**Flower bucket boxing cell**

**Who needs it, and why**
- We pack flowers under contract at growers' sites, with equipment we build and repair ourselves.
- In the tulip season our people lift wet buckets into tall cartons all day. We want a cobot cell that packs two buckets into an open carton, then folds and tapes its top.
- One operator feeds buckets, sets up cartons and takes closed ones away.

**What it handles**
- Buckets: round, 248 mm high, 182 mm across the foot, 236 mm at the rim. Full: 4 kg, 415 mm high with flowers.
- Cartons: 595 x 294 x 608 mm, with 86 mm top flaps on all four sides. We use 50 mm tape.

**Targets**
- 150 cartons an hour.
- At least six buckets waiting behind the pair being packed, set down 0.75 to 0.95 m above the floor.
- Arm: 20 kg at the wrist, tool included, at 1.5 m from the shoulder, so that it can do other packing jobs.
- Tool face to ISO 9409-1-50-4-M6, like our other tools.
- The carton's support takes 500 N at its outer end: a full carton and someone leaning on it.

**Limits**
- Floor space 2.8 x 1.4 m, headroom 3.2 m, mass 500 kg.
- 400 V three-phase, 3 kW; air at 6 bar.
- Wet halls; electrical gear protected to IP54.
- People work beside it without a fence (ISO/TS 15066). Losing power or air must drop neither arm nor bucket.

**Making and service**
- 20 cells a year, from a general metalworking shop.
- No budget for dedicated press tools or permanent moulds. Two fitters assemble each cell.
- Our technicians repair everything on site with hand tools, the arm included.
- A mid-priced machine: cost matters, but a stopped line in season costs more.

---

**Two buckets over a tall carton**

The carton sets the heights. With its flaps up it is 694 mm tall, and it stands on a deck at 597 mm, so a bucket has to pass over 1291 mm. The tool must also straddle flowers that stand 415 mm above the bucket's foot to reach its wall. I set the bucket's foot 690 mm below the tool flange, which is 121 mm below the wrist centre. The wrist therefore has to rise to about 2.10 m.

My first thought is to stand the arm on the base, whose top is at 560 mm. Its shoulder would be at 895 mm. With the carton 0.81 m away, the wrist would be 1.45 m from the shoulder, out of the 1.58 m that the two links give, and the arm would block the carton's way out. So the arm goes on a portal, and the carton leaves underneath. Leaning the mount 25 degrees toward the carton brings the shoulder 142 mm closer (335 x sin 25) and puts it at 2.02 m. Carton and bucket pick-up then lie 0.81 and 0.84 m from it.

I carry two buckets at once, 285 mm apart. One at a time would double the trips. The load is 8 kg of buckets and an estimated 10 kg of gripper, 18 of the 20 kg, so the gripper has to be weighed with its springs.

**What the joints must hold**

The links are 845 and 734 mm, which with the hand gives 1.70 m. Stretched level, 20 kg asks 20 x 9.81 x 1.70 = 334 N m at the shoulder. I estimate the arm's own weight at 290 N m more, so about 620.

- J2 has a 160:1 strain wave reducer rated at 523 N m for full speed over its whole life, with a peak of 1147. It bears 819 N m on average, and its 6 N m motor gives about 720 through it. Full stretch is allowed, but it costs reducer life. At the two packing positions the load's share is at most 165 N m, so the total stays below 455.
- J1 sees gravity because of the lean: 620 x sin 25 = 262 N m, against 523.
- J3 asks about 238 N m at full stretch. It is rated at 178, bears 281 on average, and its motor gives 288.
- J4 and J5 are rated at 67 N m. A hanging load passes through the wrist centre, so packing hardly loads them. With the hand level, the 20 kg may sit about 330 mm from J5.
- J6 turns about an upright axis here, and its 24 N m only has to accelerate the load.

Every joint has a spring-applied brake. J2's holds 8 x 160 = 1280 N m and J3's 640 N m.

The six joints use four cartridge sizes of one pattern: reducer, frameless motor, brake, two encoders and a servo board round a hollow shaft. A cartridge comes out of its housing toward the output, once its servo board and torque ring are off. That ring is aluminium 7075 with gauged spokes, so that the arm can feel contact when it works without a fence. Power and data run from board to board through the hollow shafts. The tool's cable and air hose run beside them and take a loose turn in the tool flange for J6's twist.

**Gripping a wet cone from above**

Beside a bucket the carton leaves 26 mm, and between the two rims there are 49 mm. Jaws at the sides would have to open within that, so each head has four thin fingers on its diagonals. One 40 mm air cylinder per head lifts a spool that tips four bell cranks. At 6 bar it gives 750 N, so each rubber pad presses with 750 / 4 x 79 / 429 = 35 N. At a friction of 0.5, four pads hold 69 N against a weight of 39 N, and the bucket's taper adds to that. The 30 N over must also carry the arm's acceleration, and the friction has to be measured wet. Check valves keep the air in when the supply drops. A 5 mm stroke opens the tips by 27 mm, which clears the rim and still leaves over 15 mm to the carton's wall.

**Feeding buckets**

A belt with 2358 mm between drums holds the pair and seven more. Two air stops set the 285 mm pitch. Nine buckets dragging on belt and bed at a friction of 0.3 need about 13 N m, and the gearmotor gives 25. Eight buckets push on the second stop with about 94 N, against its 100 N limit. On an assumed friction that is too thin: a stronger stop must be fitted, unless measured friction is well below 0.3. Touching buckets also leave only 49 mm at their feet for its 16 mm rod, so the belt pauses while the rod comes out, with the first bucket still about 65 mm short of its own stop.

**The flap that folds the wrong way**

A moving carton folds most of itself: a fixed wedge lays the leading flap back, and two bent rods fold the long flaps. The trailing flap has to be pushed forward, faster than the carton moves. Four powered folding plates would do everything at a standstill, with four drives. I use one cylinder that swings a long kicker on 325 mm levers. The carton stops, the kicker lays the trailing flap down and holds it while the rods fold the long flaps over it. Two tape heads follow, because the long flaps leave an air gap.

A belt under the carton would pull only by friction from about 9 kg, some 35 N at 0.4. I don't trust that against rods and tape. Two side belts squeeze the walls instead: their faces are 292 mm apart for a 294 mm carton, and slots adjust the gap. The weight rides on a track of 35 rollers.

**Making twenty**

Frames, portal and conveyor are welded 304 tube and laser-cut, folded sheet, which needs no dedicated tooling. The arm's foot, six housings and forearm are hollow and curved, so they are sand cast in A356 on cores. Housings and forearm have 4.5 to 7 mm walls, and the housings are cast 8 mm over length at their machined ends. Shafts, drums and torque rings are turned. Caps and small covers are printed in PA12. Reducers, motors, gearmotors, cylinders, tape heads and cabinet gear are bought.

The cabinet sits in the base under a tray that is welded tight and drained by its own pipe. The base is welded first, then the portal. The closer and the cabinet's gear follow, then track and belts. The conveyor is set alongside. The arm is joined from foot to wrist on the bench, takes its gripper there and goes on last.

**Against the brief**

The model doesn't yet have the carton's pusher and outfeed, the guards at the belts' mouths, the springs on the gripper's spools, the arm's monitored height limit, cartridge joints that come apart by hand and the reinforced portal feet that are named below, and it can't be released without them.

- 150 cartons an hour: to be tested, also whether one operator keeps up. The carton's ride takes about 5 s of the 24 s. Its way into the side belts is missed: the operator must push the full carton some 150 mm, since nothing drives it there. Hands could be drawn in, so a pusher must do it and the belts' mouths need guards. The pusher's drive, stroke and force have to be worked out, and guards that leave room for the carton and for the idlers' travel. At the other end the carton's centre passes the last roller before its tape is down, so an outfeed must be added.
- Waiting buckets: met, seven. Height: met, 847 mm.
- 20 kg at 1.5 m: met for holding, but J2 and J3 run above their whole-life rating there. The life that leaves has to be worked out before such a job.
- Tool face: met. The standard wants the locating pin's hole in the flange. A pin pressed in there would stand out 5 mm, and each tool would need a hole for it, so the pin sits in the tool changer.
- 500 N on the carton's support: met on its centre line. At the outer edge, 713 mm out, it makes 357 N m at the root. Two 4 mm flanges are welded to the frame there, over 48 mm of height below the rail's rounded edge: 357,000 / (2 x 4 x 48² / 6) = 116 MPa, a little over half of yield. Leaning on a corner also twists the open channel, which is to be tested.
- Floor space: met as drawn, about 2.5 x 1.2 m; pusher and outfeed have to fit into the 2.8 m too. Headroom: met in the taught moves, at about 2.85 m. Upright, the arm reaches 3.7 m, and the monitored limit that must stop it isn't in the model yet.
- Mass: estimated at 430 kg without the missing parts, to be weighed with them.
- Power: not shown yet, despite a limit in the arm controller. Rated outputs add up to 48 x 40 + 3 x 250 + 240 = 2910 W, and the losses exceed the 90 W left. At estimated efficiencies of 0.65 and 0.9, the belts' drives draw 750 / 0.65 = 1154 W and the 24 V supply 240 / 0.9 = 267 W. The arm controller is therefore set to draw at most 1500 W, which makes 2921 W in all. That spares 79 W on estimates, with nothing yet for pusher and outfeed, so the draw is to be measured and the limit set by it, which may slow the arm.
- IP54: to be tested, for cabinet and arm. Left open, the two weep holes in the cabinet's floor and the sleeves that take cables up into the portal would miss it. So the holes have IP54 drain plugs, and the sleeves are packed with sealing putty round their cables. On the arm, the J1 cap's gasket is the seal I doubt: one M3 screw presses it, and whether that squeezes it all round has to be worked out.
- ISO/TS 15066: to be tested for the arm. Work without a fence is missed as long as the side belts' mouths are open. Loss of power or air: met for the arm by brakes, missed for the buckets. Check valves hold a bucket only while their air lasts, and how long that is remains to be tested, so a spring on each spool must keep the fingers shut. It has to be worked out: without the taper's help it must give 750 x 39 / 69 = 424 N on a bucket at rest, more while the arm brakes, stay below the 686 N with which the cylinder opens, and fit into 12 mm that shrink to 7. The kicker stays on locked air, so its cylinder must be bled before service. A hand vent above the portal's buttons, outside the kicker's swing, empties both its ends.
- Repair on site with hand tools: to be tested for changing a cartridge, since the bands glued over its radial screws must be prised off first; missed inside it, where rotor, bearing, brake disc and encoder ring are bonded to the shaft, and the stator to its housing. They need joints that come apart by hand. A bearing bonded to the cable tube would have to be freed with heat before a cartridge comes out, so it is pushed on dry, and comes off by hand with its carrier. It is to be tested for creep.
- No press tools or permanent moulds: met; the castings need only patterns and core boxes.
- Two fitters: met only with a hoist, since arm and gripper weigh about 85 kg.
- Cost: not costed, and it has to be before release.

Two more weak spots are mine. The welds at the portal's feet have little or no fatigue margin at the fastest cycle: I estimate a range of 73 MPa against a limit of 66 to 74. A crack could drop the arm on someone, so the feet must be reinforced, at some cost in mass, until the range is well below 66 MPa. The tape heads are small for running tape 50 mm down both end walls. Their rollers' swing has to be worked out, and larger heads fitted if it falls short. Both need proving on the first cell.

design.py (build123d, millimetres) builds the pieces and their assembly, and ends with product, the parts list, where each made piece names the folder of its shop programs. Its other words: bodies: what moves as one, the first standing still; joins: how the copies of a body hold; joints: a tree, each at 0 in the pose drawn; stops: copies that meet at the end of a range; loops: pins that close a linkage; couples: gears, screws, belts and cables; cables: drawn only; order: each copy with the way it comes from, and how far; show: about six seconds of the product at work; stands: false if it is held, hung or bolted down; mounted: what a wall, door or bench holds; yearly: how many are made in a year; spec: the ratings, loads, sizes and flows of such a product; drives: what moves each axis; tools: tool points with their payload. Part 1 of 5:

FILE: design.py
"""Flower bucket boxing cell: a six-axis collaborative arm on a tilted portal, twin bucket gripper, bucket conveyor, side belts and carton closer."""

import functools
import math
from types import SimpleNamespace as Sizes

from build123d import *


# ISO metric threads: pitch, clearance hole, cap screw head, countersunk head, button head
PITCH = {2.5: 0.45, 3: 0.5, 4: 0.7, 5: 0.8, 6: 1, 8: 1.25, 10: 1.5, 12: 1.75, 16: 2}
CLEAR = {2.5: 2.9, 3: 3.4, 4: 4.5, 5: 5.5, 6: 6.6, 8: 9, 10: 11, 12: 13.5}
CAP_HEAD = {2.5: 4.5, 3: 5.5, 4: 7, 5: 8.5, 6: 10, 8: 13, 10: 16, 12: 18}
SUNK_HEAD = {d: 2.24 * d for d in PITCH}
BUTTON_HEAD = {3: 5.7, 4: 7.6, 5: 9.5, 6: 10.5, 8: 14}
CAP, SUNK, BUTTON, GRUB = "ISO4762", "ISO10642", "ISO7380", "ISO4026"
LEAD_IN, EDGE, SINK = 0.5, 0.3, 0.5  # chamfers of made and of bought pieces; countersunk heads lie below a round face
BOND, RETAIN = 0.06, 0.03  # play on the diameter of a bonded seat, and of a bearing set with retaining compound
SLIP, COLLAR_SLIP = 0.05, 0.12  # play on the diameter of a pilot, and of a torque ring in its collar
PIN_PRESS = 0.02  # a diamond pin's r6 shank in its reamed H7 hole
UP = (Align.CENTER, Align.CENTER, Align.MIN)
DOWN = (Align.CENTER, Align.CENTER, Align.MAX)
FLIP = Rot(180, 0, 0)
TO_X, TO_Y, FROM_X, FROM_Y = Rot(0, 90, 0), Rot(-90, 0, 0), Rot(0, -90, 0), Rot(90, 0, 0)  # turn z to +x, +y, -x, -y
FEATURES = []  # turned profiles, sawn lengths and drilled holes of the piece last built, for the shop's programs


def sin(degrees):
    return math.sin(math.radians(degrees))


def cos(degrees):
    return math.cos(math.radians(degrees))


def tan(degrees):
    return math.tan(math.radians(degrees))


def circle_of(pcd, count, z=0, start=0):
    """Places on a bolt circle, z up."""
    return [Rot(0, 0, start + 360 * k / count) * Pos(pcd / 2, 0, z) for k in range(count)]


def radial(d, count, z, start=0):
    """Places round a cylinder, z outward."""
    return [p * TO_X for p in circle_of(d, count, z, start)]


def each(frame, places):
    return [frame * p for p in places]


def outline(points, plane=Plane.XY):
    """A sketch through corners (x, y) or (x, y, radius)."""
    with BuildSketch() as sketch:
        with BuildLine():
            Polyline(*[p[:2] for p in points], close=True)
        make_face()
        for x, y, r in (p for p in points if len(p) > 2 and p[2]):
            fillet(sketch.vertices().sort_by_distance((x, y, 0))[0], r)
    return plane * sketch.sketch


def plate(points, thickness, plane=Plane.XY, mode=Mode.ADD):
    extrude(outline(points, plane), amount=thickness, dir=plane.z_dir, mode=mode)


def block(x0, x1, y0, y1, z0, z1, radius=0, mode=Mode.ADD):
    plate([(x0, y0, radius), (x1, y0, radius), (x1, y1, radius), (x0, y1, radius)], z1 - z0, Plane.XY.offset(z0), mode)


def rod(d, z0, z1, at=Location(), mode=Mode.ADD):
    with Locations(at * Pos(0, 0, min(z0, z1))):
        Cylinder(d / 2, abs(z1 - z0), align=UP, mode=mode)


def cut_through(places, d, depth):
    """Plain holes that go down from each place."""
    with Locations(*places):
        Cylinder(d / 2, depth, align=DOWN, mode=Mode.SUBTRACT)


def chamfered(points):
    """Corners (r, z) or (r, z, chamfer) as plain corners."""
    out = []
    for before, p, after in zip(points[-1:] + points[:-1], points, points[1:] + points[:1]):
        for q in (before, after) if len(p) > 2 else ():
            share = p[2] / math.dist(p[:2], q[:2])
            out.append((p[0] + (q[0] - p[0]) * share, p[1] + (q[1] - p[1]) * share))
        out += [p] * (len(p) == 2)
    return out


def turned(points, at=Location(), mode=Mode.ADD):
    """A half section (r, z), revolved about z."""
    FEATURES.append(Sizes(kind="profile", points=chamfered(points), at=at, mode=mode))
    revolve(at * outline(chamfered(points), Plane.XZ), Axis(at.position, Plane(at).z_dir), mode=mode)


def ring(inner, outer, z0, z1, edge=0):
    turned([(d / 2, z, *[edge] * bool(edge)) for d, z in ((inner, z0), (outer, z0), (outer, z1), (inner, z1))])


def drilled(places, d, depth, sunk=0, ream=False):
    """Drilled holes that go down from each place, countersunk to the diameter sunk."""
    cut_through([p * Pos(0, 0, 0.5) for p in places], d, depth + 0.5)
    if sunk:
        with Locations(*[p * Pos(0, 0, 0.5) for p in places]):
            Cone(1, sunk / 2 + 0.5, sunk / 2 - 0.5, align=DOWN, mode=Mode.SUBTRACT)
    FEATURES.extend(Sizes(kind="hole", at=p, d=d, depth=depth, sunk=sunk, ream=ream, tap=0, blind=False) for p in places)


def tapped(places, size, depth, blind=False):
    """Threads at their major diameter; a blind one is drilled three pitches deeper."""
    core, deeper = round(size - PITCH[size], 2), 3 * PITCH[size] * blind
    cut_through([p * Pos(0, 0, 0.5) for p in places], size, depth + 0.5)
    if blind:
        cut_through(places, core, depth + deeper)
    FEATURES.extend(Sizes(kind="hole", at=p, d=core, depth=depth + deeper, sunk=0, ream=False, tap=size, tap_depth=depth, blind=blind) for p in places)


def sawn(section, length, start=0, end=0):
    """Stock along z from 0 to length: round or square tube, or rod; start and end are mitres across x."""
    FEATURES.append(Sizes(kind="saw", section=section, length=length, start=start, end=end))
    w = section.get("w", section.get("d"))
    with BuildSketch(Plane.XY.offset(-w)) as profile:
        if section["type"] == "box":
            RectangleRounded(w, section["h"], section["r"])
            RectangleRounded(w - 2 * section["wall"], section["h"] - 2 * section["wall"], section["r"] - section["wall"], mode=Mode.SUBTRACT)
        else:
            Circle(w / 2)
            if "wall" in section:
                Circle(w / 2 - section["wall"], mode=Mode.SUBTRACT)
    extrude(profile.sketch, amount=length + 2 * w)
    split(bisect_by=Plane((0, 0, 0), z_dir=(-sin(start), 0, cos(start))))
    split(bisect_by=Plane((0, 0, length), z_dir=(sin(end), 0, -cos(end))))


def fold(a, b, angle, t, leg, frame=Location(), radius=None):
    """A flange on a sheet that lies on z = 0 of frame, along its edge a to b, with the sheet on the left; a positive angle folds up.
    leg is the flat beyond the bend: a length, or corners (along the edge, out from the bend). Gives the leg's own frame: x along the edge, -y outward."""
    r, length = radius or t, math.dist(a, b)
    edge = frame * Pos(*a) * Rot(0, 0, math.degrees(math.atan2(b[1] - a[1], b[0] - a[0])))
    centre = t + r if angle > 0 else -r
    hinge = Axis((edge * Pos(0, 0, centre)).position, Plane(edge).x_dir * (-1 if angle > 0 else 1))
    revolve(outline([(0, 0), (length, 0), (length, t), (0, t)], Plane(edge * FROM_Y)), hinge, abs(angle))
    beyond = edge * Pos(0, 0, centre) * Rot(-angle, 0, 0) * Pos(0, 0, -centre)
    corners = leg if isinstance(leg, list) else [(0, 0), (length, 0), (length, leg), (0, leg)]
    plate([(p[0], -p[1], *p[2:]) for p in corners], t, Plane(beyond))
    return beyond


def rolled(r, t, z0, z1, arc):
    """A strip rolled about z to the inner radius r, from +x on."""
    FEATURES.append(Sizes(kind="rolled", r=r, t=t, z0=z0, z1=z1, arc=arc))
    revolve(outline([(r, z0), (r + t, z0), (r + t, z1), (r, z1)], Plane.XZ), Axis.Z, arc)


def slot(x, y, length, width, z0, z1, angle=0):
    with BuildSketch(Plane.XY.offset(z0)) as hole:
        with Locations((x, y)):
            SlotOverall(length, width, rotation=angle)
    extrude(hole.sketch, amount=z1 - z0, mode=Mode.SUBTRACT)


def strip_through(points, width):
    """In a sketch: a bar with round ends, from point to point."""
    for a, b in zip(points, points[1:]):
        add(SlotCenterPoint(((a[0] + b[0]) / 2, (a[1] + b[1]) / 2), b, width, mode=Mode.PRIVATE))


def smooth(rows, count):
    """Rows at even steps on curves that pass through the given ones without overshoot."""
    steps = [math.dist(a[:3], b[:3]) for a, b in zip(rows, rows[1:])]
    rates = [[(v - u) / h for u, v in zip(a, b)] for a, b, h in zip(rows, rows[1:], steps)]
    slopes = [rates[0], *([2 * p * q / (p + q) if p * q > 0 else 0 for p, q in zip(a, b)] for a, b in zip(rates, rates[1:])), rates[-1]]
    out = []
    for i in range(count):
        s, k = i * sum(steps) / (count - 1), 0
        while k < len(steps) - 1 and s > steps[k]:
            s, k = s - steps[k], k + 1
        t, h = s / steps[k], steps[k]
        out.append([(1 + 2 * t) * (1 - t) ** 2 * a + t * (1 - t) ** 2 * h * p + t * t * (3 - 2 * t) * b + t * t * (t - 1) * h * q for a, b, p, q in zip(rows[k], rows[k + 1], slopes[k], slopes[k + 1])])
    return out


def inset(rows, wall):
    """Rows (along, radius, ...) moved inward by wall, square to their outline."""
    out = []
    for k, row in enumerate(rows):
        a, b = rows[max(k - 1, 0)], rows[min(k + 1, len(rows) - 1)]
        run = math.dist(a[:2], b[:2])
        out.append([row[0] + wall * (b[1] - a[1]) / run, row[1] - wall * (b[0] - a[0]) / run, *row[2:]])
    return out


def make_screw(kind, d, length):
    with BuildPart() as screw:
        tip = [(0, -length), (d / 2, -length, 0.1 * d)]
        if kind == CAP:
            turned([*tip, (d / 2, 0), (CAP_HEAD[d] / 2, 0), (CAP_HEAD[d] / 2, d, 0.1 * d), (0, d)])
        elif kind == SUNK:
            turned([*tip, (d / 2, (d - SUNK_HEAD[d]) / 2), (SUNK_HEAD[d] / 2, 0), (0, 0)])
        elif kind == BUTTON:
            turned([*tip, (d / 2, 0), (BUTTON_HEAD[d] / 2, 0), (BUTTON_HEAD[d] / 2, 0.1 * d), (0.72 * d, 0.35 * d), (0.4 * d, 0.55 * d), (0, 0.55 * d)])
        else:
            turned([*tip, (d / 2, 0), (0, 0)])
    return screw.part


def make_hexagon_screw(d, length, flats, head):
    with BuildPart() as screw:
        with BuildSketch():
            RegularPolygon(flats / 2, 6, major_radius=False, rotation=30)
        extrude(amount=head)
        turned([(0, -length), (d / 2, -length, 0.1 * d), (d / 2, 0), (0, 0)])
    return screw.part


def make_ring(inner, outer, height, edge=0):
    """Washers, spacers, seals and bearing rings."""
    with BuildPart() as part:
        ring(inner, outer, 0, height, edge=edge)
    return part.part


def make_bush(bore, outer, flange, length):
    """The flange, 1 thick, seats on z = 0."""
    with BuildPart() as bush:
        turned([(bore / 2, 1), (flange / 2, 1), (flange / 2, 0), (outer / 2, 0), (outer / 2, 1 - length, EDGE), (bore / 2, 1 - length)])
    return bush.part


def make_pin(d, length):
    with BuildPart() as pin:
        turned([(0, 0), (d / 2, 0, LEAD_IN), (d / 2, length, LEAD_IN), (0, length)])
    return pin.part


def make_diamond_pin(d, length, head):
    """Its head bears on two narrow lands at +y and -y, and gives 0.15 each way along x."""
    shank, r, land = (d + PIN_PRESS) / 2, (d - SLIP) / 2, d / 12
    with BuildPart() as pin:
        turned([(0, 0), (shank, 0, LEAD_IN), (shank, length - head), (r, length - head), (r, length, LEAD_IN), (0, length)])
        for s in (-1, 1):
            plate([(s * land, r), (s * (land + r * tan(30)), 0), (s * land, -r), (s * d, -r), (s * d, r)], head, Plane.XY.offset(length - head), Mode.SUBTRACT)
    return pin.part


def make_nut(d, flats, height, insert=0):
    with BuildPart() as nut:
        with BuildSketch():
            RegularPolygon(flats / 2, 6, major_radius=False)
            Circle(d / 2, mode=Mode.SUBTRACT)
        extrude(amount=height)
        if insert:
            turned([(d / 2, height), (0.47 * flats, height), (0.4 * flats, height + insert), (d / 2, height + insert)])
    return nut.part


# ---------------------------------------------------------------- Arm: axes
TILT = 25  # the mount leans toward the carton
MOUNT_X, MOUNT_Z = -74, 1712
SHOULDER_HEIGHT, UPPER_ARM, FOREARM, HAND = 335, 845, 734, 121
SHOULDER_ANGLE, ELBOW_ANGLE = 21, 118
WRIST_ANGLE = 180 - TILT - SHOULDER_ANGLE - ELBOW_ANGLE  # the flange looks straight down
TUBE_Y, NECK_Y = 258, 205  # offsets of the upper arm and of the forearm's neck
J1_GAP, J2_GAP, J3_GAP, J4_GAP, J5_GAP, J6_GAP = 196, 172, 174, 54, 136, 42  # where each joint's turning gap lies along its axis

MOUNT = Pos(MOUNT_X, 0, MOUNT_Z) * Rot(0, -TILT, 0)
UPPER = MOUNT * Pos(0, 0, SHOULDER_HEIGHT) * Rot(0, -SHOULDER_ANGLE, 0)
ELBOW = UPPER * Pos(0, 0, UPPER_ARM) * Rot(0, -ELBOW_ANGLE, 0)
WRIST = ELBOW * Pos(0, 0, FOREARM) * Rot(0, -WRIST_ANGLE, 0)

# ---------------------------------------------------------------- Arm: joint cartridges
# A cartridge's z points to its output, with z = 0 at the turning gap.
GAP, OUTPUT_Z, RING_Z = 1, 6, 4  # turning gap; the reducer's output face; the torque ring's back
BAND_T, BAND_PLAY, BAND_JOINT, TRIM_W, TRIM_T = 1.5, 0.12, 0.3, 5, 2  # strips over a collar; their joints in degrees
STACK_START, INPUT_END, MAGNET_OVER, AIR_GAP = 9, 7, 2, 0.6  # behind the reducer's rear face
PILOT, BRAKE_FLANGE, BOARD_POST, BOARD_T, ENCODER_T, PLATE_T = 1.5, 4, 8, 1.6, 3, 3
SEAL_BASE, SEAL_LIP, GASKET_T, GASKET_GAP = 0.6, 1.25, 1.5, 1  # the gap seal's lip is squeezed by a fifth, a cap's foam by a third
OUTPUT_RING_T, RING_SCREW, RING_DOG, CAP_SCREW = 4, 2.5, 1.5, 3
SPIGOT, RELIEF_Z, CARRIER_POST, GAUGE_H, GAUGE_T = 3, OUTPUT_Z + 1, 10, 5, 0.2  # a torque ring's pilot, and the back of its spokes
LARGE_BOARD = Sizes(name="large", d=104, hole=43, pcd=78, encoder=62, reader=27, post=18, plug_r=42)
SMALL_BOARD = Sizes(name="small", d=65, hole=20.5, pcd=43, encoder=34, reader=14, post=10, plug_r=24.5)
PLUGS, PLUG_H = {"torque": 15, "brake": 60, "motor": 150, "bus in": 249, "bus out": 291}, 11  # where the sockets stand round a board


def cartridge(**given):
    c = Sizes(**given)
    c.stack_z = c.rear - STACK_START
    c.hub_z = c.stack_z - c.stack - 2 * MAGNET_OVER
    c.wall_z = c.hub_z - 6
    c.bearing_z = c.wall_z - PILOT
    c.back = c.bearing_z - c.bearing[2] - 1 - PILOT
    c.brake_z = c.back - c.brake_h
    c.board_z = c.brake_z - BOARD_POST
    c.absolute_z = c.board_z - BOARD_T - 4
    c.carrier_z = c.board_z - BOARD_T - CARRIER_POST
    c.plate_z = c.carrier_z - PLATE_T - c.board.post
    c.mouth_z = c.carrier_z + 0.5 - c.tube_bearing[2]
    c.ring_top = RING_Z + c.ring_h
    c.radial_z = RING_Z + c.ring_h / 2
    c.collar = c.seam - 2 * BAND_T
    return c


# tube: outside, bore and journals; window: inner and outer radius of the spokes; lead: one core of the motor's three
# Rated is a reducer's torque at full speed for its whole life. Held level with 20 kg, J2 asks 622 N m and J3 238 N m: their reducers bear 819 and 281 N m on average,
# and their motors give 720 and 288 N m through them without pause.
SIZE_45 = cartridge(name=45, series="high-torque", winding="delta", lead=4, lead_slot=16, ratio=160, rated=523, peak=1147, grams=(6800, 2000, 360), seam=204, flange=185, flange_t=14, pcd=173, count=12, screw=6, body=160, seat=-26, rear=-68, ledge=14,
                    out_d=134, out_pcd=100, out_screw=8, out_screw_l=35, dowel=(6, 20), in_d=70, in_pcd=60, in_screw=4, bore=44, tube=(42, 36, 40), tube_bearing=(40, 50, 6),
                    ring_d=182, ring_h=22, radial_screw=8, radial_l=20, window=(57.5, 76), spoke=5.5, corner=4.5,
                    motor=130, stack=25, coil=6.5, stator_bore=98, rotor_bore=82, torque=6, motor_grams=(760, 420, 460), bearing=(50, 65, 7), case=154, tie_pcd=142, tie=5,
                    brake_d=116, brake_h=22, brake_torque=8, brake_grams=900, board=LARGE_BOARD)
SIZE_32 = cartridge(name=32, series="high-torque", winding="delta", lead=3, lead_slot=12, ratio=160, rated=178, peak=484, grams=(2480, 800, 170), seam=140, flange=131, flange_t=11, pcd=120, count=8, screw=5, body=108, seat=-19, rear=-49, ledge=12,
                    out_d=92, out_pcd=66, out_screw=8, out_screw_l=30, dowel=(6, 20), in_d=48, in_pcd=40, in_screw=4, bore=25, tube=(22, 17, 20), tube_bearing=(20, 27, 4),
                    ring_d=122, ring_h=18, radial_screw=6, radial_l=16, window=(40, 52), spoke=4, corner=3.5,
                    motor=85, stack=23, coil=5.5, stator_bore=63, rotor_bore=51, torque=2.4, motor_grams=(320, 140, 191), bearing=(30, 42, 7), case=107, tie_pcd=96, tie=4,
                    brake_d=87, brake_h=18, brake_torque=4, brake_grams=480, board=LARGE_BOARD)
SIZE_25 = cartridge(name=25, series="standard", winding="star", lead=2.1, lead_slot=8, ratio=100, rated=67, peak=157, grams=(1500, 420, 115), seam=132, flange=115, flange_t=9, pcd=102, count=8, screw=4, body=90, seat=-15, rear=-41, ledge=10,
                    out_d=76, out_pcd=57, out_screw=5, out_screw_l=22, dowel=(4, 16), in_d=38, in_pcd=32, in_screw=3, bore=20, tube=(18, 14, 17), tube_bearing=(17, 23, 4),
                    ring_d=116, ring_h=16, radial_screw=5, radial_l=16, window=(34, 48), spoke=3.5, corner=3.5,
                    motor=70, stack=18, coil=5, stator_bore=51, rotor_bore=40, torque=1.25, motor_grams=(185, 85, 113), bearing=(25, 37, 7), case=89, tie_pcd=80, tie=4,
                    brake_d=70, brake_h=13, brake_torque=1.5, brake_grams=230, board=SMALL_BOARD)
SIZE_17 = cartridge(name=17, series="standard", winding="star", lead=1.6, lead_slot=6, ratio=100, rated=24, peak=54, grams=(680, 200, 62), seam=88, flange=81, flange_t=7, pcd=74, count=6, screw=3, body=66, seat=-13, rear=-38, ledge=8,
                    out_d=54, out_pcd=40, out_screw=4, out_screw_l=20, dowel=(3, 12), in_d=25, in_pcd=20.5, in_screw=2.5, bore=13.2, tube=(12.5, 10, 12), tube_bearing=(12, 18, 4),
                    ring_d=74, ring_h=14, radial_screw=4, radial_l=12, window=(24, 31.5), spoke=2, corner=2.2,
                    motor=50, stack=14, coil=4, stator_bore=35, rotor_bore=26, torque=0.42, motor_grams=(82, 30, 49), bearing=(15, 24, 5), case=65, tie_pcd=57, tie=3,
                    brake_d=50, brake_h=13, brake_torque=0.6, brake_grams=110, board=SMALL_BOARD)
CARTRIDGES = SIZE_45, SIZE_32, SIZE_25, SIZE_17
TIES, ROTOR_SCREWS, POSTS, POST_START = 4, 4, 3, 90
RECESS, LEAD_ROOM = 2, 4  # depth of the pilot on a reducer's input; how far the leads' slot runs on past the motor housing's wall

# ---------------------------------------------------------------- Arm: housings
# barrel: rows (depth, radius, lean of the section); branch: rows (y, radius) about an axis at depth branch_z; seam: (depth, lean) of the cap's joint face
TUBE_D, TUBE_WALL, SOCKET_ROOT, SOCKET_END, SOCKET_D, SOCKET_DEPTH, SOCKET_SCREWS = 120, 5, 140, 174, 134, 44, 6
NECK_FACE, NECK_PILOT, NECK_PCD, NECK_SCREWS, NECK_FLANGE, NECK_FLANGE_T = 88, 72, 100, 6, 114, 8
RAW = 8  # a casting runs on past its machined faces
COVER_WALL, LIP, LIGHT_H, DISC_D, DISC_T = 2.5, 5, 8, 36, 1.2


def collar_end(c, end, band, clocked=0):
    """A link's end that takes the torque ring of cartridge c."""
    return Sizes(y=end, root=end + GAP - band, d=c.collar, bore=c.ring_d + COLLAR_SLIP, depth=c.ring_top - GAP, inner=c.ring_d - 10, ledge=6, raw=c.seam,
                 screw=c.radial_screw, count=c.count, screw_y=end + GAP - c.radial_z, clocked=clocked)


SOCKET = Sizes(y=SOCKET_END, root=SOCKET_ROOT, d=SOCKET_D, bore=TUBE_D + 0.15, depth=SOCKET_DEPTH, inner=TUBE_D - 2 * TUBE_WALL, ledge=6, raw=SOCKET_D + 4, screw=5, count=SOCKET_SCREWS, screw_y=SOCKET_ROOT + 12, clocked=0)
NECK = Sizes(y=NECK_FACE, root=NECK_FACE, d=0, bore=NECK_PILOT + SLIP, depth=12, inner=NECK_PILOT - 5, ledge=0, raw=128, screw=0)

J1 = Sizes(name="J1", blend=14, size=SIZE_45, band=32, wall=7, at=MOUNT * Pos(0, 0, J1_GAP) * Rot(0, 180, 0), seam=(228, 20), branch_z=SHOULDER_HEIGHT - J1_GAP,
           barrel=[(-RAW, 102, 0), (0, 102, 0), (60, 104, 0), (120, 101, 5), (172, 94, 12), (211, 82, 18), (234, 72, 20), (246, 59, 20), (252, 40, 20), (253, 22, 20)],
           branch=[(0, 84), (45, 98), (95, 103), (138, 102)])
J2 = Sizes(name="J2", blend=20, size=SIZE_45, band=32, wall=7, at=UPPER * Pos(0, J2_GAP, 0) * FROM_Y, seam=(166, 12), branch_z=TUBE_Y - J2_GAP, end=SOCKET,
           barrel=[(-RAW, 102, 0), (0, 102, 0), (40, 106, 0), (100, 108, 0), (160, 104, 0), (185, 95, 0), (199, 75, 0), (205, 44, 0), (206, 22, 0)],
           branch=[(20, 74), (70, 80), (110, 83), (SOCKET_ROOT + 2, 82)])
J3 = Sizes(name="J3", blend=14, size=SIZE_32, band=38, wall=6, at=UPPER * Pos(0, J3_GAP, UPPER_ARM) * FROM_Y * Rot(0, 0, 180), seam=(136, 22), branch_z=TUBE_Y - J3_GAP, end=SOCKET,
           barrel=[(-RAW, 70, 0), (0, 70.5, 0), (25, 74, 0), (60, 75, 0), (104, 73, 0), (146, 68, 0), (165, 62, 0), (174, 48, 0), (176, 22, 0)],
           branch=[(0, 64), (35, 75), (75, 80), (110, 79), (SOCKET_ROOT + 2, 77)])
J4 = Sizes(name="J4", blend=6, size=SIZE_25, band=44, wall=5, at=ELBOW * Pos(0, 0, J4_GAP), seam=(87, 23), branch_z=J4_GAP,
           barrel=[(-RAW, 67, 0), (0, 67.5, 0), (30, 71, 0), (60, 70, 4), (100, 63, 12), (128, 56, 18), (143, 47, 20), (150, 35, 20), (152, 22, 20)],
           branch=[(15, 36), (55, 50), (90, 62), (120, 68), (137, 70)])
J5 = Sizes(name="J5", blend=10, size=SIZE_25, band=26, wall=5, at=ELBOW * Pos(0, J5_GAP, FOREARM) * FROM_Y * Rot(0, 0, 180), seam=(130, 14), branch_z=NECK_Y - J5_GAP, end=NECK,
           barrel=[(-RAW, 66, 0), (0, 66.5, 0), (30, 69, 0), (75, 70, 0), (118, 68, 0), (147, 61, 0), (162, 49, 0), (168, 34, 0), (169, 22, 0)],
           branch=[(0, 60), (28, 67), (60, 67), (NECK_FACE - 2, 64)])
J6 = Sizes(name="J6", blend=5, size=SIZE_17, band=34, wall=4.5, at=WRIST * Pos(0, 0, J6_GAP), seam=(70, 28), branch_z=J6_GAP,
           barrel=[(-RAW, 45, 0), (0, 45.5, 0), (20, 48.5, 0), (42, 50, 0), (80, 48, 5), (118, 43, 13), (138, 36, 17), (146, 29, 17), (148, 22, 17)],
           branch=[(10, 30), (38, 42), (65, 55), (92, 63), (109, 66)])
J1.end, J4.end, J6.end = collar_end(J2.size, J2_GAP - GAP, J2.band), collar_end(J3.size, J3_GAP - GAP, J3.band), collar_end(J5.size, J5_GAP - GAP, J5.band)
JOINTS = J1, J2, J3, J4, J5, J6
JOINT = {j.name: j for j in JOINTS}

# forearm: rows (distance from the elbow, radius, offset)
FOREARM_WALL, FOREARM_END = 4.5, FOREARM - NECK_FACE
FOREARM_ROWS = [(J4_GAP + J4.band + 1, 65.5, 0), (150, 61, 3), (214, 56.5, 15), (280, 51, 42), (350, 46.5, 85), (422, 43, 134), (493, 41, 177), (560, 40, 201), (605, 39.5, NECK_Y), (FOREARM_END - NECK_FLANGE_T - 2, 39.5, NECK_Y)]
NECK_COVER_H, NECK_ROOT = 44, 84
FOREARM_TOP = collar_end(J4.size, -J4_GAP - GAP, J4.band)

# foot: rows (height, radius)
FOOT_ROWS = [(14, 130), (30, 119), (55, 109), (90, 104.6), (130, 103.2), (J1_GAP - J1.band, 102.3)]
FOOT_PCD, FOOT_FLANGE, FOOT_INNER, FOOT_POCKET, POCKET_VEE, DOWEL_POCKET, FOOT_DOWEL = 230, 16, 188, 24, 45, 16, 8
FOOT_BOLTS, FOOT_DOWELS = circle_of(FOOT_PCD, 4, FOOT_FLANGE, 45), circle_of(FOOT_PCD + 4, 2, FOOT_FLANGE)
FOOT_TOP = collar_end(J1.size, J1_GAP - GAP, J1.band)

# tool flange, ISO 9409-1-50-4-M6
TOOL_PCD, TOOL_PILOT, TOOL_BOSS, TOOL_BOSS_H, TOOL_DOWEL, TOOL_FACE = 50, 31.5, 63, 5, 6, HAND - J6_GAP
TOOL_WALL, PORT_Z, PORT_D, PORT_ANGLE, PORT_SIZE = 16, 56, 12, 270, (28, 24)


def lofted(sections):
    """A smooth solid through round sections (centre, normal, radius)."""
    rounds = [[Plane(at, x_dir=(1, 0, 0), z_dir=way).from_local_coords((r * sin(a), -r * cos(a))) for a in range(0, 360, 30)] for at, way, r in sections]
    return Solid.make_loft([Wire([Edge.make_spline(points, periodic=True, parameters=list(range(13)))]) for points in rounds])


@functools.cache
def barrel(name, wall=0):
    """A housing's barrel with its cap, or the room in it."""
    j = JOINT[name]
    rows = inset(smooth(j.barrel, 22), wall)
    if not j.barrel[-1][2]:
        return Rot(0, 0, 180) * spun([(-depth, r) for depth, r, _ in rows], [])
    return lofted([((0, 0, -depth), (0, sin(lean), cos(lean)), r) for depth, r, lean in rows])


def branch_frame(j):
    return Pos(0, 0, -j.branch_z) * TO_Y


def seam_plane(j, lift=0):
    """z points into the cap."""
    return Plane((0, 0, -j.seam[0]), x_dir=(1, 0, 0), z_dir=(0, -sin(j.seam[1]), -cos(j.seam[1]))).offset(lift)


def spun(curve, rest):
    """A solid of revolution about z from a spline (z, radius) and straight lines on from its end."""
    with BuildPart() as solid:
        with BuildSketch(Plane.YZ):
            with BuildLine():
                Spline(*[(r, z) for z, r in curve])
                Polyline(*[(r, z) for z, r in (curve[-1], *rest, ((rest or curve)[-1][0], 0), (curve[0][0], 0), curve[0])])
            make_face()
        revolve(axis=Axis.Z)
    return solid.part.solid()


def branch_skin(j):
    y, r = j.branch[-1]
    step = [(y + 2, j.end.raw / 2)] * (r > j.end.raw / 2 + 1)
    return branch_frame(j) * spun(j.branch, [*step, (j.end.y + RAW, j.end.raw / 2)])


def cored_end(e):
    """The core's outline through a link's end: (y, radius)."""
    floor = e.y - e.depth
    mouth = [(floor + 2, e.inner / 2), (floor + 5, e.bore / 2 - 2)] * bool(e.ledge)
    return [(floor - e.ledge, e.inner / 2), *mouth, (e.y + RAW, e.bore / 2 - 2 if e.ledge else e.inner / 2)]


@functools.cache
def housing_room(name, past=0.5):
    """What the core leaves free, to just past the cap's joint face."""
    j = JOINT[name]
    c, through = j.size, cored_end(j.end)
    rows = [row for row in inset(smooth(j.branch, 12), j.wall) if row[0] < through[0][0] - 8]
    side = branch_frame(j) * spun(rows, [(through[0][0] - (5 if j.end.ledge else 0), rows[-1][1]), *through])
    ledge = c.seat - c.ledge
    side = side - Solid.make_cylinder(c.flange / 2 + 5, 100, Plane.XY.offset(ledge + 1))
    main = barrel(name, j.wall).split(Plane.XY.offset(ledge), Keep.BOTTOM)
    return (main + side).split(seam_plane(j, past), Keep.BOTTOM)


def machined_end(e, at):
    """Face, collar, bore and screw holes of a link's end."""
    floor, wide = e.y - e.depth, e.raw / 2 + 20
    collar = [(e.d / 2 - LEAD_IN, e.y), (e.d / 2, e.y - LEAD_IN), (e.d / 2, e.root), (wide, e.root)] if e.d else [(wide, e.y)]
    turned([(0, floor - (not e.ledge)), (e.bore / 2, floor - (not e.ledge)), (e.bore / 2, e.y, LEAD_IN), *collar, (wide, e.y + 2 * RAW), (0, e.y + 2 * RAW)], at, Mode.SUBTRACT)
    if e.screw:
        drilled(each(at, collar_screws(e)), CLEAR[e.screw], (e.d - e.bore) / 2 + 1, sunk=SUNK_HEAD[e.screw] + 2 * SINK)


def collar_screws(e, sunk=0):
    return radial(e.d - 2 * sunk, e.count, e.screw_y, 180 / e.count + e.clocked)


@functools.cache
def housing_skin(name):
    """Barrel and branch, blended where they meet."""
    j = JOINT[name]
    with BuildPart() as skin:
        add(barrel(name))
        add(branch_skin(j))
        fillet([e for e in skin.edges().filter_by(GeomType.BSPLINE) if e.is_closed and min(e.bounding_box().size) > 8 and e.center(CenterOf.MASS).Y > 15], j.blend)
    return skin.part


def make_housing(j):
    c = j.size
    with BuildPart() as housing:
        add(housing_skin(j.name))
        split(bisect_by=seam_plane(j), keep=Keep.BOTTOM)
        add(housing_room(j.name), mode=Mode.SUBTRACT)
        mouth, front = c.flange / 2 + 0.5, j.barrel[1][1] + 1
        turned([(0, c.seat - c.ledge - 1), (c.body / 2 + SLIP / 2, c.seat - c.ledge - 1), (c.body / 2 + SLIP / 2, c.seat, LEAD_IN), (mouth, c.seat), (mouth, 0), (front, 0), (front, 40), (0, 40)], mode=Mode.SUBTRACT)
        tapped(circle_of(c.pcd, c.count, c.seat), c.screw, c.ledge + 1)
        machined_end(j.end, branch_frame(j))
        if j.end is NECK:
            tapped(each(branch_frame(j), circle_of(NECK_PCD, NECK_SCREWS, NECK_FACE)), 5, NECK.depth + 1)
    return housing.part


def crown(j):
    """The flat on top of a cap, z outward."""
    depth, _, lean = j.barrel[-1]
    return Pos(0, 0, -depth) * Rot(180 - lean, 0, 0)


@functools.cache
def section_at(name, wall, lift):
    return (barrel(name, wall) & Face.make_rect(600, 600, seam_plane(JOINT[name], lift))).faces()[0]


def make_cap(j):
    lift = LIGHT_H * (j is J1) + GASKET_GAP
    floor = j.size.plate_z - PLATE_T
    with BuildPart() as cap:
        add(barrel(j.name).split(seam_plane(j, lift)))
        add(barrel(j.name, COVER_WALL).split(seam_plane(j, lift + 2)), mode=Mode.SUBTRACT)
        extrude(section_at(j.name, j.wall + 3.5, lift), amount=3, both=True, dir=(0, 0, -1), mode=Mode.SUBTRACT)
        extrude(section_at(j.name, j.wall + 1, lift) - section_at(j.name, j.wall + 3.5, lift), amount=LIP + 1.2 * lift, dir=(0, 0, 1))  # lip
        rod(14, floor, -j.barrel[-1][0] - 3)  # boss for the one screw
        rod(DISC_D + 4, -DISC_T - 2, -0.6, crown(j))
        rod(DISC_D + 0.4, -DISC_T, 10, crown(j), Mode.SUBTRACT)
        rod(9, floor - 3, floor - 150, mode=Mode.SUBTRACT)
        rod(CLEAR[CAP_SCREW], floor + 1, floor - 4, mode=Mode.SUBTRACT)
    return cap.part


def make_cap_gasket(j):
    lift = LIGHT_H * (j is J1)
    with BuildPart() as gasket:
        extrude(section_at(j.name, 0, lift) - section_at(j.name, j.wall, lift), amount=GASKET_T, dir=seam_plane(j).z_dir)
    return gasket.part


def make_light_ring():
    with BuildPart() as light:
        add(barrel(J1.name).split(seam_plane(J1)).split(seam_plane(J1, LIGHT_H), Keep.BOTTOM))
        extrude(section_at(J1.name, J1.wall, LIGHT_H), amount=2 * LIGHT_H, both=True, dir=(0, 0, 1), mode=Mode.SUBTRACT)
    return light.part


def make_cap_disc():
    with BuildPart() as disc:
        Cylinder(DISC_D / 2, DISC_T, align=DOWN)
    return disc.part


def make_band(j):
    """One half of the band over a collar's screws."""
    with BuildPart() as band:
        rolled(j.size.collar / 2 + BAND_PLAY, BAND_T, GAP, j.band - TRIM_W - BAND_PLAY, 180 - BAND_JOINT)
    return band.part


def make_trim_ring(c):
    with BuildPart() as trim:
        rolled(c.collar / 2 + BAND_PLAY, TRIM_T, -TRIM_W, 0, 360 - BAND_JOINT)
    return trim.part


def make_flange_light(c):
    with BuildPart() as light:
        ring(c.collar + 0.2, c.seam + 0.6, -TRIM_W, 0, EDGE)
    return light.part


def make_tube_collar(j):
    """One half of the cone over a socket's screws."""
    base = j.branch[-1][1]
    with BuildPart() as collar:
        turned([(SOCKET_D / 2 + 0.15, SOCKET_ROOT), (base, SOCKET_ROOT), (base, SOCKET_ROOT + 6), (SOCKET_D / 2 + 2, SOCKET_END + 1), (TUBE_D / 2 + 0.3, SOCKET_END + 6), (TUBE_D / 2 + 0.3, SOCKET_END + 0.5), (SOCKET_D / 2 + 0.15, SOCKET_END + 0.5)])
        split(bisect_by=Plane.YZ.offset(0.1))
    return collar.part


TUBE_START = SOCKET_END - SOCKET_DEPTH
TUBE_LENGTH = UPPER_ARM - 2 * TUBE_START
TUBE_STOCK, TUBE_SEAT = TUBE_D + 2, SOCKET_DEPTH + 8  # the ends are turned to fit their sockets


def make_upper_arm_tube():
    with BuildPart() as tube:
        half = [(TUBE_D / 2 - TUBE_WALL, 0), (TUBE_D / 2, 0, 1), (TUBE_D / 2, TUBE_SEAT), (TUBE_STOCK / 2, TUBE_SEAT + 2)]
        turned(half + [(p[0], TUBE_LENGTH - p[1], *p[2:]) for p in half[::-1]])
        for z in (SOCKET.screw_y - TUBE_START, TUBE_LENGTH - SOCKET.screw_y + TUBE_START):
            tapped(radial(TUBE_D, SOCKET_SCREWS, z, 180 / SOCKET_SCREWS), SOCKET.screw, TUBE_WALL + 1)
    return tube.part


@functools.cache
def forearm_body(wall=0):
    rows = smooth(FOREARM_ROWS, 11)
    ways = [(0, 0, 1), *((0, b[2] - a[2], b[0] - a[0]) for a, b in zip(rows, rows[2:])), (0, 0, 1)]
    past = [6 * bool(wall)] + [0] * (len(rows) - 2) + [2 * bool(wall)]
    return lofted([((0, y, z + more), way, r - wall) for (z, r, y), way, more in zip(rows, ways, past)])


NECK_AT = Pos(0, NECK_Y, FOREARM_END)


def neck_blend():
    """From the collar behind the flange into the neck."""
    return [(NECK_ROOT / 2, -NECK_FLANGE_T - 6), (FOREARM_ROWS[-1][1] - 1, -NECK_FLANGE_T - 14), (0, -NECK_FLANGE_T - 14)]


def make_forearm():
    with BuildPart() as forearm:
        add(forearm_body())
        rod(SIZE_25.seam, J4_GAP, FOREARM_ROWS[0][0])
        turned([(0, 4), (NECK_FLANGE / 2, 4), (NECK_FLANGE / 2, -NECK_FLANGE_T - 2), (NECK_ROOT / 2, -NECK_FLANGE_T - 2), *neck_blend()], NECK_AT)
        add(forearm_room(), mode=Mode.SUBTRACT)
        machined_end(FOREARM_TOP, FLIP)
        turned([(0, 3), (NECK_PILOT / 2, 3, LEAD_IN), (NECK_PILOT / 2, 0), (NECK_FLANGE, 0), (NECK_FLANGE, 10), (0, 10)], NECK_AT, Mode.SUBTRACT)
        drilled(each(NECK_AT * FLIP, circle_of(NECK_PCD, NECK_SCREWS, NECK_FLANGE_T + 2)), CLEAR[5], NECK_FLANGE_T + 3)
    return forearm.part


def forearm_room():
    with BuildPart() as room:
        add(forearm_body(FOREARM_WALL))
        top, r = FOREARM_ROWS[0][0] + 6, FOREARM_ROWS[0][1] - FOREARM_WALL - 1
        turned([(0, -top), (r, -top), *((radius, y) for y, radius in cored_end(FOREARM_TOP)), (0, FOREARM_TOP.y + RAW)], FLIP)
        turned([(0, -NECK_FLANGE_T), (FOREARM_ROWS[-1][1] - FOREARM_WALL - 1, -NECK_FLANGE_T), (NECK_PILOT / 2 - 6, 0), (NECK_PILOT / 2 - 6, 12), (0, 12)], NECK_AT)
    return room.part


def make_neck_cover():
    """One half of the cone over the forearm's flange."""
    r, neck = NECK.raw / 2, FOREARM_ROWS[-1][1] + 1
    with BuildPart() as cover:
        turned([(NECK_FLANGE / 2 + 1, 0), (r, 0), (r - 1, 12), (neck + 2, NECK_COVER_H), (neck, NECK_COVER_H), (neck, NECK_COVER_H - 2), (NECK_FLANGE / 2 + 1, 14)])
        split(bisect_by=Plane.YZ.offset(0.1))
    return cover.part


def foot_body():
    return spun(FOOT_ROWS, [(FOOT_TOP.y + 2, FOOT_ROWS[-1][1] - 0.6)])


def foot_pockets():
    """They have draft, and run out in the flare; those of the bolts open in a vee."""
    nose = 2.5 - FOOT_POCKET / 2 / sin(POCKET_VEE)
    for p in FOOT_BOLTS:
        extrude(outline([(nose, 0, FOOT_POCKET / 2), *((nose + 50, s * 50 * tan(POCKET_VEE)) for s in (-1, 1))], Plane(p)), amount=100, dir=(0, 0, 1), taper=-1, mode=Mode.SUBTRACT)
    for p in FOOT_DOWELS:
        turned([(0, 0), (DOWEL_POCKET / 2, 0), (DOWEL_POCKET / 2 + 100 * tan(1), 100), (0, 100)], p, Mode.SUBTRACT)


def make_foot():
    with BuildPart() as foot:
        add(foot_body())
        rod(2 * FOOT_ROWS[0][1], 0, FOOT_ROWS[0][0])
        turned([(0, -1), (FOOT_INNER / 2, -1), (FOOT_INNER / 2, FOOT_TOP.y - FOOT_TOP.depth - 20), *((r, y) for y, r in cored_end(FOOT_TOP)), (0, FOOT_TOP.y + RAW)], mode=Mode.SUBTRACT)
        foot_pockets()
        machined_end(FOOT_TOP, Location())
        drilled(FOOT_BOLTS, CLEAR[12], FOOT_FLANGE + 1)
        drilled(FOOT_DOWELS, FOOT_DOWEL, FOOT_FLANGE + 1, ream=True)
    return foot.part


TOOL_END = collar_end(SIZE_17, -GAP, J6.band, 30)
TOOL_THREADS, TOOL_PIN = circle_of(TOOL_PCD, 4, TOOL_FACE, 45), Pos(0, TOOL_PCD / 2, TOOL_FACE)
PORT_AT = Rot(0, 0, PORT_ANGLE) * Pos(0, 0, PORT_Z) * TO_X


def make_tool_flange():
    c, e = SIZE_17, TOOL_END
    with BuildPart() as flange:
        turned([(e.bore / 2, GAP, LEAD_IN), (c.collar / 2, GAP, LEAD_IN), (c.collar / 2, J6.band), (c.seam / 2, J6.band), (c.seam / 2, TOOL_FACE - TOOL_BOSS_H, 2), (TOOL_BOSS / 2, TOOL_FACE - TOOL_BOSS_H),
                (TOOL_BOSS / 2, TOOL_FACE, LEAD_IN), (TOOL_PILOT / 2, TOOL_FACE, LEAD_IN), (TOOL_PILOT / 2, TOOL_FACE - TOOL_WALL), (e.inner / 2 + 2, TOOL_FACE - TOOL_WALL), (e.inner / 2 + 2, c.ring_top), (e.bore / 2, c.ring_top)])
        drilled(each(FLIP, collar_screws(e)), CLEAR[e.screw], (e.d - e.bore) / 2 + 1, sunk=SUNK_HEAD[e.screw] + 2 * SINK)
        tapped(TOOL_THREADS, 6, TOOL_WALL + 1)
        drilled([TOOL_PIN], TOOL_DOWEL, TOOL_WALL + 1, ream=True)
        drilled([PORT_AT * Pos(0, 0, c.seam / 2)], PORT_D, 13)
    return flange.part


def make_port_cover():
    r = SIZE_17.seam / 2
    with BuildPart() as cover:
        block(-PORT_SIZE[1] / 2, PORT_SIZE[1] / 2, -PORT_SIZE[0] / 2, PORT_SIZE[0] / 2, r - 6, r + 1.5, 2)
        rod(2 * r + 0.1, -20, 20, TO_X, Mode.SUBTRACT)
        rod(PORT_D - 0.2, r - 6, r + 1)
    return cover.part


# ---------------------------------------------------------------- Arm: pieces of a cartridge
def tie_places(c, z):
    return each(Pos(0, 0, z) * FLIP, circle_of(c.tie_pcd, TIES, 0, 45))


def rotor_places(c, z):
    return each(Pos(0, 0, z) * FLIP, circle_of(c.in_pcd, ROTOR_SCREWS))


def post_places(c, z):
    return each(Pos(0, 0, z) * FLIP, circle_of(c.board.pcd, POSTS, 0, POST_START))


def dowel_place(c, z):
    return Rot(0, 0, 180 / c.count) * Pos(c.out_pcd / 2, 0, z)


def make_reducer_case(c):
    """Circular spline, flange and the outer ring of the crossed roller bearing."""
    top, shaft = OUTPUT_Z - 3, c.bore / 2 + 3.5
    with BuildPart() as case:
        turned([(shaft, c.rear), (c.in_d / 2 + 2, c.rear), (c.in_d / 2 + 2, c.rear - PILOT), (c.motor / 2, c.rear - PILOT, 0.3), (c.motor / 2, c.rear), (c.body / 2, c.rear, 0.8), (c.body / 2, c.seat), (c.flange / 2, c.seat),
                (c.flange / 2, c.seat + c.flange_t), (c.body / 2, c.seat + c.flange_t), (c.body / 2, top, 0.8), (c.out_d / 2 + 0.45, top), (c.out_d / 2 + 0.45, c.seat + 2), (shaft, c.seat + 2)])
        cut_through(circle_of(c.pcd, c.count, c.seat + c.flange_t), CLEAR[c.screw], c.flange_t)
        cut_through(tie_places(c, c.rear), c.tie, 3 * c.tie)
    return case.part


def make_reducer_output(c):
    with BuildPart() as output:
        turned([(c.bore / 2 + 3.5, c.seat + 2.3), (c.out_d / 2, c.seat + 2.3), (c.out_d / 2, OUTPUT_Z, LEAD_IN), (c.bore / 2 + 3.5, OUTPUT_Z)])
        cut_through(circle_of(c.out_pcd, c.count, OUTPUT_Z), c.out_screw, 2.2 * c.out_screw)
        cut_through([dowel_place(c, OUTPUT_Z)], c.dowel[0] + 0.02, c.dowel[1] / 2 + 1)
    return output.part


def make_reducer_input(c):
    """The hollow shaft that carries the wave generator."""
    end = c.rear - INPUT_END
    with BuildPart() as shaft:
        turned([(c.bore / 2, OUTPUT_Z - SPIGOT - 1), (c.bore / 2 + 3.05, OUTPUT_Z - SPIGOT - 1), (c.bore / 2 + 3.05, c.rear - 0.4), (c.in_d / 2, c.rear - 0.4), (c.in_d / 2, end), (c.bore / 2 + 2, end, EDGE), (c.bore / 2 + 2, end + RECESS + 0.5), (c.bore / 2, end + RECESS + 0.5)])
        cut_through(rotor_places(c, end), c.in_screw, INPUT_END - 0.4)
    return shaft.part


def make_stator_stack(c):
    with BuildPart() as stack:
        ring(c.stator_bore, c.motor, c.stack_z - c.stack, c.stack_z, EDGE)
    return stack.part


def make_stator_windings(c):
    inner, outer = c.stator_bore / 2 + 1.3, c.motor / 2 - 2.5
    with BuildPart() as windings:
        for z, h in ((c.stack_z, c.coil), (c.stack_z - c.stack, -c.coil)):
            turned([(inner, z), (outer, z), (outer, z + h, 1), (inner, z + h, 1)])
    return windings.part


def make_rotor_magnets(c):
    with BuildPart() as rotor:
        ring(c.rotor_bore, c.stator_bore - 2 * AIR_GAP, c.stack_z - c.stack - MAGNET_OVER, c.stack_z + MAGNET_OVER, EDGE)
    return rotor.part


def make_rotor_shaft(c):
    front, end, journal = c.rear - INPUT_END, c.brake_z - 1.5 - ENCODER_T, (c.bearing[0] - RETAIN) / 2
    spigot, seat = c.bore / 2 + 2 - SLIP / 2, (c.rotor_bore - BOND) / 2
    with BuildPart() as shaft:
        turned([(c.bore / 2, front + RECESS), (spigot, front + RECESS, 0.3), (spigot, front), (seat, front, 0.3), (seat, c.hub_z + MAGNET_OVER), (seat + 2, c.hub_z + MAGNET_OVER), (seat + 2, c.hub_z),
                (journal + 0.5, c.hub_z), (journal + 0.5, c.bearing_z), (journal, c.bearing_z), (journal, end, 0.3), (c.bore / 2, end)])
        drilled(rotor_places(c, c.hub_z), CLEAR[c.in_screw], front - c.hub_z + 2)
    return shaft.part


def lead_start(c):
    """The radius at which the leads leave the windings."""
    return c.motor / 2 - 2.5 - c.lead / 2


def make_motor_housing(c):
    """The leads leave by a slot in its back, and stay inside its diameter."""
    stator, bearing = (c.motor + BOND) / 2, (c.bearing[1] + RETAIN) / 2
    with BuildPart() as housing:
        turned([(stator, c.rear, LEAD_IN), (c.case / 2, c.rear, LEAD_IN), (c.case / 2, c.back, LEAD_IN), (bearing, c.back, LEAD_IN), (bearing, c.bearing_z), (bearing - 1.5, c.bearing_z), (bearing - 1.5, c.wall_z),
                (stator - 1.5, c.wall_z), (stator - 1.5, c.stack_z - c.stack), (stator, c.stack_z - c.stack)])
        drilled(tie_places(c, c.back), CLEAR[c.tie], c.rear - c.back + 1)
        slot(-lead_start(c) - 20, 0, 40 + c.lead_slot, c.lead_slot, c.back, c.wall_z + LEAD_ROOM)
    return housing.part

def make_brake_body(c):
    """Spring-applied disc brake; its flange closes the motor housing."""
    bore, pilot = c.bearing[0] / 2 + 3.5, (c.bearing[1] - SLIP) / 2
    with BuildPart() as body:
        turned([(bore, c.back + PILOT), (pilot, c.back + PILOT, 0.3), (pilot, c.back), (c.case / 2, c.back), (c.case / 2, c.back - BRAKE_FLANGE), (c.brake_d / 2, c.back - BRAKE_FLANGE), (c.brake_d / 2, c.brake_z, 1), (bore, c.brake_z),
                (bore, c.back - 5), (c.brake_d / 2 - 5, c.back - 5), (c.brake_d / 2 - 5, c.back - 2), (bore, c.back - 2)])
        cut_through(tie_places(c, c.back - BRAKE_FLANGE), CLEAR[c.tie], BRAKE_FLANGE)
        cut_through(post_places(c, c.brake_z), 3, 7)
        block(-c.case, -c.brake_d / 2, -c.lead_slot / 2, c.lead_slot / 2, c.back - BRAKE_FLANGE, c.back, mode=Mode.SUBTRACT)  # way of the motor's leads
    return body.part


def make_brake_disc(c):
    bore = (c.bearing[0] + BOND) / 2
    with BuildPart() as disc:
        turned([(bore, c.back), (bore + 3, c.back), (bore + 3, c.back - 2.2), (c.brake_d / 2 - 5.5, c.back - 2.2), (c.brake_d / 2 - 5.5, c.back - 4.8), (bore + 3, c.back - 4.8), (bore + 3, c.brake_z - 1.5), (bore, c.brake_z - 1.5)])
    return disc.part


def make_gap_seal(c):
    """Only its narrow lip bears on the turning collar."""
    inner, outer = (c.flange + 1) / 2, c.collar / 2
    with BuildPart() as seal:
        turned([(inner, 0), (outer, 0), (outer, SEAL_BASE), (outer - 0.7, SEAL_LIP), (outer - 1, SEAL_LIP), (outer - 1.3, SEAL_BASE), (inner, SEAL_BASE)])
    return seal.part


def ring_screw(d):
    """Opposite a post, between the bus plugs."""
    return Rot(0, 0, POST_START + 180) * Pos(d / 2, 0, OUTPUT_RING_T / 2) * TO_X


def make_output_encoder_ring(c):
    """It lies on the tube's shoulder, and its screw's point enters a cross hole: after a change of board it reads the same zero."""
    with BuildPart() as encoder:
        ring(c.tube[2] + SLIP, c.board.encoder, 0, OUTPUT_RING_T, 0.15)
        cut_through([ring_screw(c.board.encoder)], RING_SCREW, c.board.encoder / 2)
    return encoder.part


def make_encoder_screw():
    with BuildPart() as screw:
        turned([(0, -6), (RING_DOG / 2, -6), (RING_DOG / 2, -5.2), (RING_SCREW / 2, -5), (RING_SCREW / 2, 0), (0, 0)])
    return screw.part


def make_torque_ring(c):
    """Hub and rim, joined by spokes that bend; rated torque strains their roots by 800 to 1000 millionths."""
    (r0, r1), bore, pilot = c.window, (c.tube[2] + BOND) / 2, c.bore / 2 + 3.5 - SLIP / 2
    with BuildPart() as torque:
        turned([(bore, OUTPUT_Z - SPIGOT, 0.2), (pilot, OUTPUT_Z - SPIGOT, EDGE), (pilot, OUTPUT_Z), (r0 - 1, OUTPUT_Z), (r0 - 1, RELIEF_Z), (c.ring_d / 2, RELIEF_Z, LEAD_IN), (c.ring_d / 2, c.ring_top, LEAD_IN), (bore, c.ring_top, LEAD_IN)])
        with BuildSketch(Plane.XY.offset(RELIEF_Z)) as windows:
            Circle(r1)
            Circle(r0, mode=Mode.SUBTRACT)
            with PolarLocations((r0 + r1) / 2, c.count):
                Rectangle(r1 - r0 + 2, c.spoke, mode=Mode.SUBTRACT)
            fillet(windows.vertices(), c.corner)
        extrude(amount=c.ring_h, mode=Mode.SUBTRACT)
        drilled(circle_of(c.out_pcd, c.count, c.ring_top), CLEAR[c.out_screw], c.ring_top - OUTPUT_Z + 1)
        drilled([dowel_place(c, c.ring_top)], c.dowel[0], c.ring_top - OUTPUT_Z + 1, ream=True)
        tapped(radial(c.ring_d, c.count, c.radial_z, 180 / c.count), c.radial_screw, c.ring_d / 2 - r1 + 1)
    return torque.part


def gauge_places(c):
    """On the flanks of two opposite spokes."""
    return [Rot(0, 0, turn) * Pos(sum(c.window) / 2 - 0.4, c.spoke / 2, (RELIEF_Z + c.ring_top) / 2) * TO_Y for turn in (0, 180)]


def gauge_length(c):
    return math.floor(c.window[1] - c.window[0] - 2 * c.corner - 0.5)


def make_strain_gauge(c):
    with BuildPart() as gauge:
        Box(gauge_length(c), GAUGE_H, GAUGE_T, align=UP)
    return gauge.part


def make_cable_tube(c):
    """One journal is bonded in the torque ring, against its shoulder; the other carries the output's encoder, and runs in a bearing that is pushed on dry."""
    body, bore, journal = c.tube[0] / 2, c.tube[1] / 2, c.tube[2] / 2
    rear, front = journal, OUTPUT_Z - SPIGOT
    with BuildPart() as tube:
        turned([(bore, c.mouth_z, EDGE), (rear, c.mouth_z, EDGE), (rear, c.absolute_z), (body, c.absolute_z), (body, front), (journal, front), (journal, c.ring_top, EDGE), (bore, c.ring_top, EDGE)])
        drilled([Pos(0, 0, c.absolute_z) * FLIP * ring_screw(c.tube[2])], RING_DOG + 0.1, journal - bore + 0.5)
    return tube.part


def make_bearing_carrier(c):
    """Three arms between the board's plugs."""
    b, seat = c.board, c.tube_bearing[1] + RETAIN
    with BuildPart() as carrier:
        with BuildSketch():
            Circle(c.tube_bearing[1] / 2 + 3)
            for p in circle_of(b.pcd, POSTS, 0, POST_START):
                strip_through([(0, 0), (p.position.X, p.position.Y)], 10)
            Circle(seat / 2, mode=Mode.SUBTRACT)
        extrude(amount=PLATE_T)
        cut_through(circle_of(b.pcd, POSTS, PLATE_T, POST_START), CLEAR[3], PLATE_T)
    return carrier.part


def make_servo_board(b):
    with BuildPart() as board:
        ring(b.hole, b.d, 0, BOARD_T)
        cut_through(circle_of(b.pcd, POSTS, BOARD_T, POST_START), 3.2, BOARD_T)
    return board.part


def make_cable_plate(b):
    """A three-armed bridge that keeps the cables in the tube's mouth and takes the cap's screw."""
    with BuildPart() as bridge:
        plate([(r * cos(a + turn), r * sin(a + turn), corner) for a in range(POST_START, POST_START + 360, 120)
               for r, turn, corner in ((b.pcd / 2 + 7, -330 / b.pcd * 1.6, 3), (b.pcd / 2 + 7, 330 / b.pcd * 1.6, 3), (11, 60, 4))], PLATE_T)
        cut_through(circle_of(b.pcd, POSTS, PLATE_T, POST_START), CLEAR[3], PLATE_T)
        tapped([Pos(0, 0, PLATE_T)], CAP_SCREW, PLATE_T + 1)
    return bridge.part


def make_standoff(height):
    with BuildPart() as post:
        with BuildSketch():
            RegularPolygon(2.5, 6, major_radius=False)
        extrude(amount=height)
        Cylinder(1.5, 6, align=DOWN)
        cut_through([Pos(0, 0, height)], 3, 6.5)
    return post.part


def make_encoder_reader():
    with BuildPart() as reader:
        Box(5, 6, 3, align=UP)
    return reader.part


# ---------------------------------------------------------------- Base cabinet
BASE_L, BASE_W, BASE_TOP, RAIL, LEG_Z, LOW_RAIL_Z, FOOT_THREAD = 1220, 660, 560, 60, 112, 162, 12
FRAME_TUBE = {"type": "box", "w": RAIL, "h": RAIL, "wall": 3, "r": 6}
LEG_X, LEG_Y, TOP_RAIL_Z = (BASE_L - RAIL) / 2, (BASE_W - RAIL) / 2, BASE_TOP - RAIL / 2
BAY_L, BAY_W, BAY_LOW, BAY_HIGH = BASE_L - 2 * RAIL, BASE_W - 2 * RAIL, LOW_RAIL_Z + RAIL / 2, BASE_TOP - RAIL
BAY_Z, BAY_H = (BAY_LOW + BAY_HIGH) / 2, BAY_HIGH - BAY_LOW
DECK_T, FLOOR_Z, TRAY_Z, CHUTE_X, CHUTE_ANGLE = 3, BAY_LOW - 9, BAY_HIGH + 6, 450, 20
PANEL_T, PANEL_GAP, PANEL_INSET, STRIP_W, STRIP_T, PANEL_SCREW_Z = 2, 3, 6, 30, 5, 132
DOOR_T, DOOR_W, DOOR_H, DOOR_D, DOOR_GAP, PIVOT_IN, DOOR_SWING = 1.5, 540, 300, 22, 3.5, 11.5, 121.8
PIVOT_X, PIVOT_Y = DOOR_GAP + DOOR_W - PIVOT_IN, -BASE_W / 2 + PIVOT_IN
LOCK_X, LOCK_D, LOCK_SCREWS, ISOLATOR_X, ISOLATOR_SCREWS, DOOR_STOP_W = 59, 22, 38, -382, 27, 60
CABLE_WAY, CABLE_WAY_X, GLAND_X, GLAND_DROP, GLAND_HOLE = 28, 60, (-420, -360, -300, -240, -180, -480), 90, 20.5
VENT_X, VENT_HOLE, VENT_FRAME, VENT_T, FAN_DEPTH, FILTER_DEPTH = (-70, 400), 125, 150, 5, 62, 20  # fan and outlet in the rear panel
VENT_SCREWS = [Pos(x * 68, y * 68, VENT_T) for x in (-1, 1) for y in (-1, 1)]
DRAIN_TUBE, DRAIN_AT, DRAIN_Z, WEEP_AT, WEEP_D = {"type": "tube", "d": 20, "wall": 1.5}, (-525, 252), 140, (520, -245), 12.5  # the tray is welded tight all round, and drains through the floor; the weep holes take drain plugs
SEAL_W, SEAL_T, HINGE_SEAL, PANEL_SEAL = 8, 5.5, 8.5, 10  # foam, squeezed by about a quarter
INSERT_D, INSERT_L = 10, 12  # threaded sleeves, welded into the tubes' walls


def make_leg():
    with BuildPart() as leg:
        sawn(FRAME_TUBE, TOP_RAIL_Z - LEG_Z, end=45)
    return leg.part


def make_top_rail(front):
    """x is up."""
    with BuildPart() as rail:
        sawn(FRAME_TUBE, 2 * LEG_X, -45, 45)
        drilled([Pos(RAIL / 2, 0, LEG_X + CABLE_WAY_X) * TO_X], CABLE_WAY, RAIL + 1)  # cables rise into the portal
        if front:
            drilled([Pos(-RAIL / 2, PIVOT_Y + LEG_Y, LEG_X + s * PIVOT_X) * FROM_X for s in (-1, 1)], INSERT_D, 4)
    return rail.part


def make_low_rail(front):
    with BuildPart() as rail:
        sawn(FRAME_TUBE, BAY_L)
        if front:
            drilled([Pos(RAIL / 2, PIVOT_Y + LEG_Y, BAY_L / 2 + s * PIVOT_X) * TO_X for s in (-1, 1)], INSERT_D, 4)
    return rail.part


def make_cross_rail(top):
    with BuildPart() as rail:
        sawn(FRAME_TUBE, BAY_W)
        if top:
            drilled([Pos(0, -RAIL / 2, BAY_W / 2 + s * TRACK_SCREW_Y) * FROM_Y for s in (-1, 1)], INSERT_D, 4)
    return rail.part


def make_leg_plate(size, corner, thread):
    """As thick as its thread is wide."""
    with BuildPart() as foot:
        block(-size / 2, size / 2, -size / 2, size / 2, 0, thread, corner)
        tapped([Pos(0, 0, thread)], thread, thread + 1)
    return foot.part


def make_cable_sleeve():
    with BuildPart() as sleeve:
        turned([(CABLE_WAY / 2 - 1.5, 2, LEAD_IN), (CABLE_WAY / 2 + 4, 2), (CABLE_WAY / 2 + 4, 0), (CABLE_WAY / 2, 0), (CABLE_WAY / 2, -RAIL), (CABLE_WAY / 2 + 0.5, -RAIL), (CABLE_WAY / 2 - 0.5, -RAIL - 3), (CABLE_WAY / 2 - 1.5, -RAIL - 3)])
    return sleeve.part
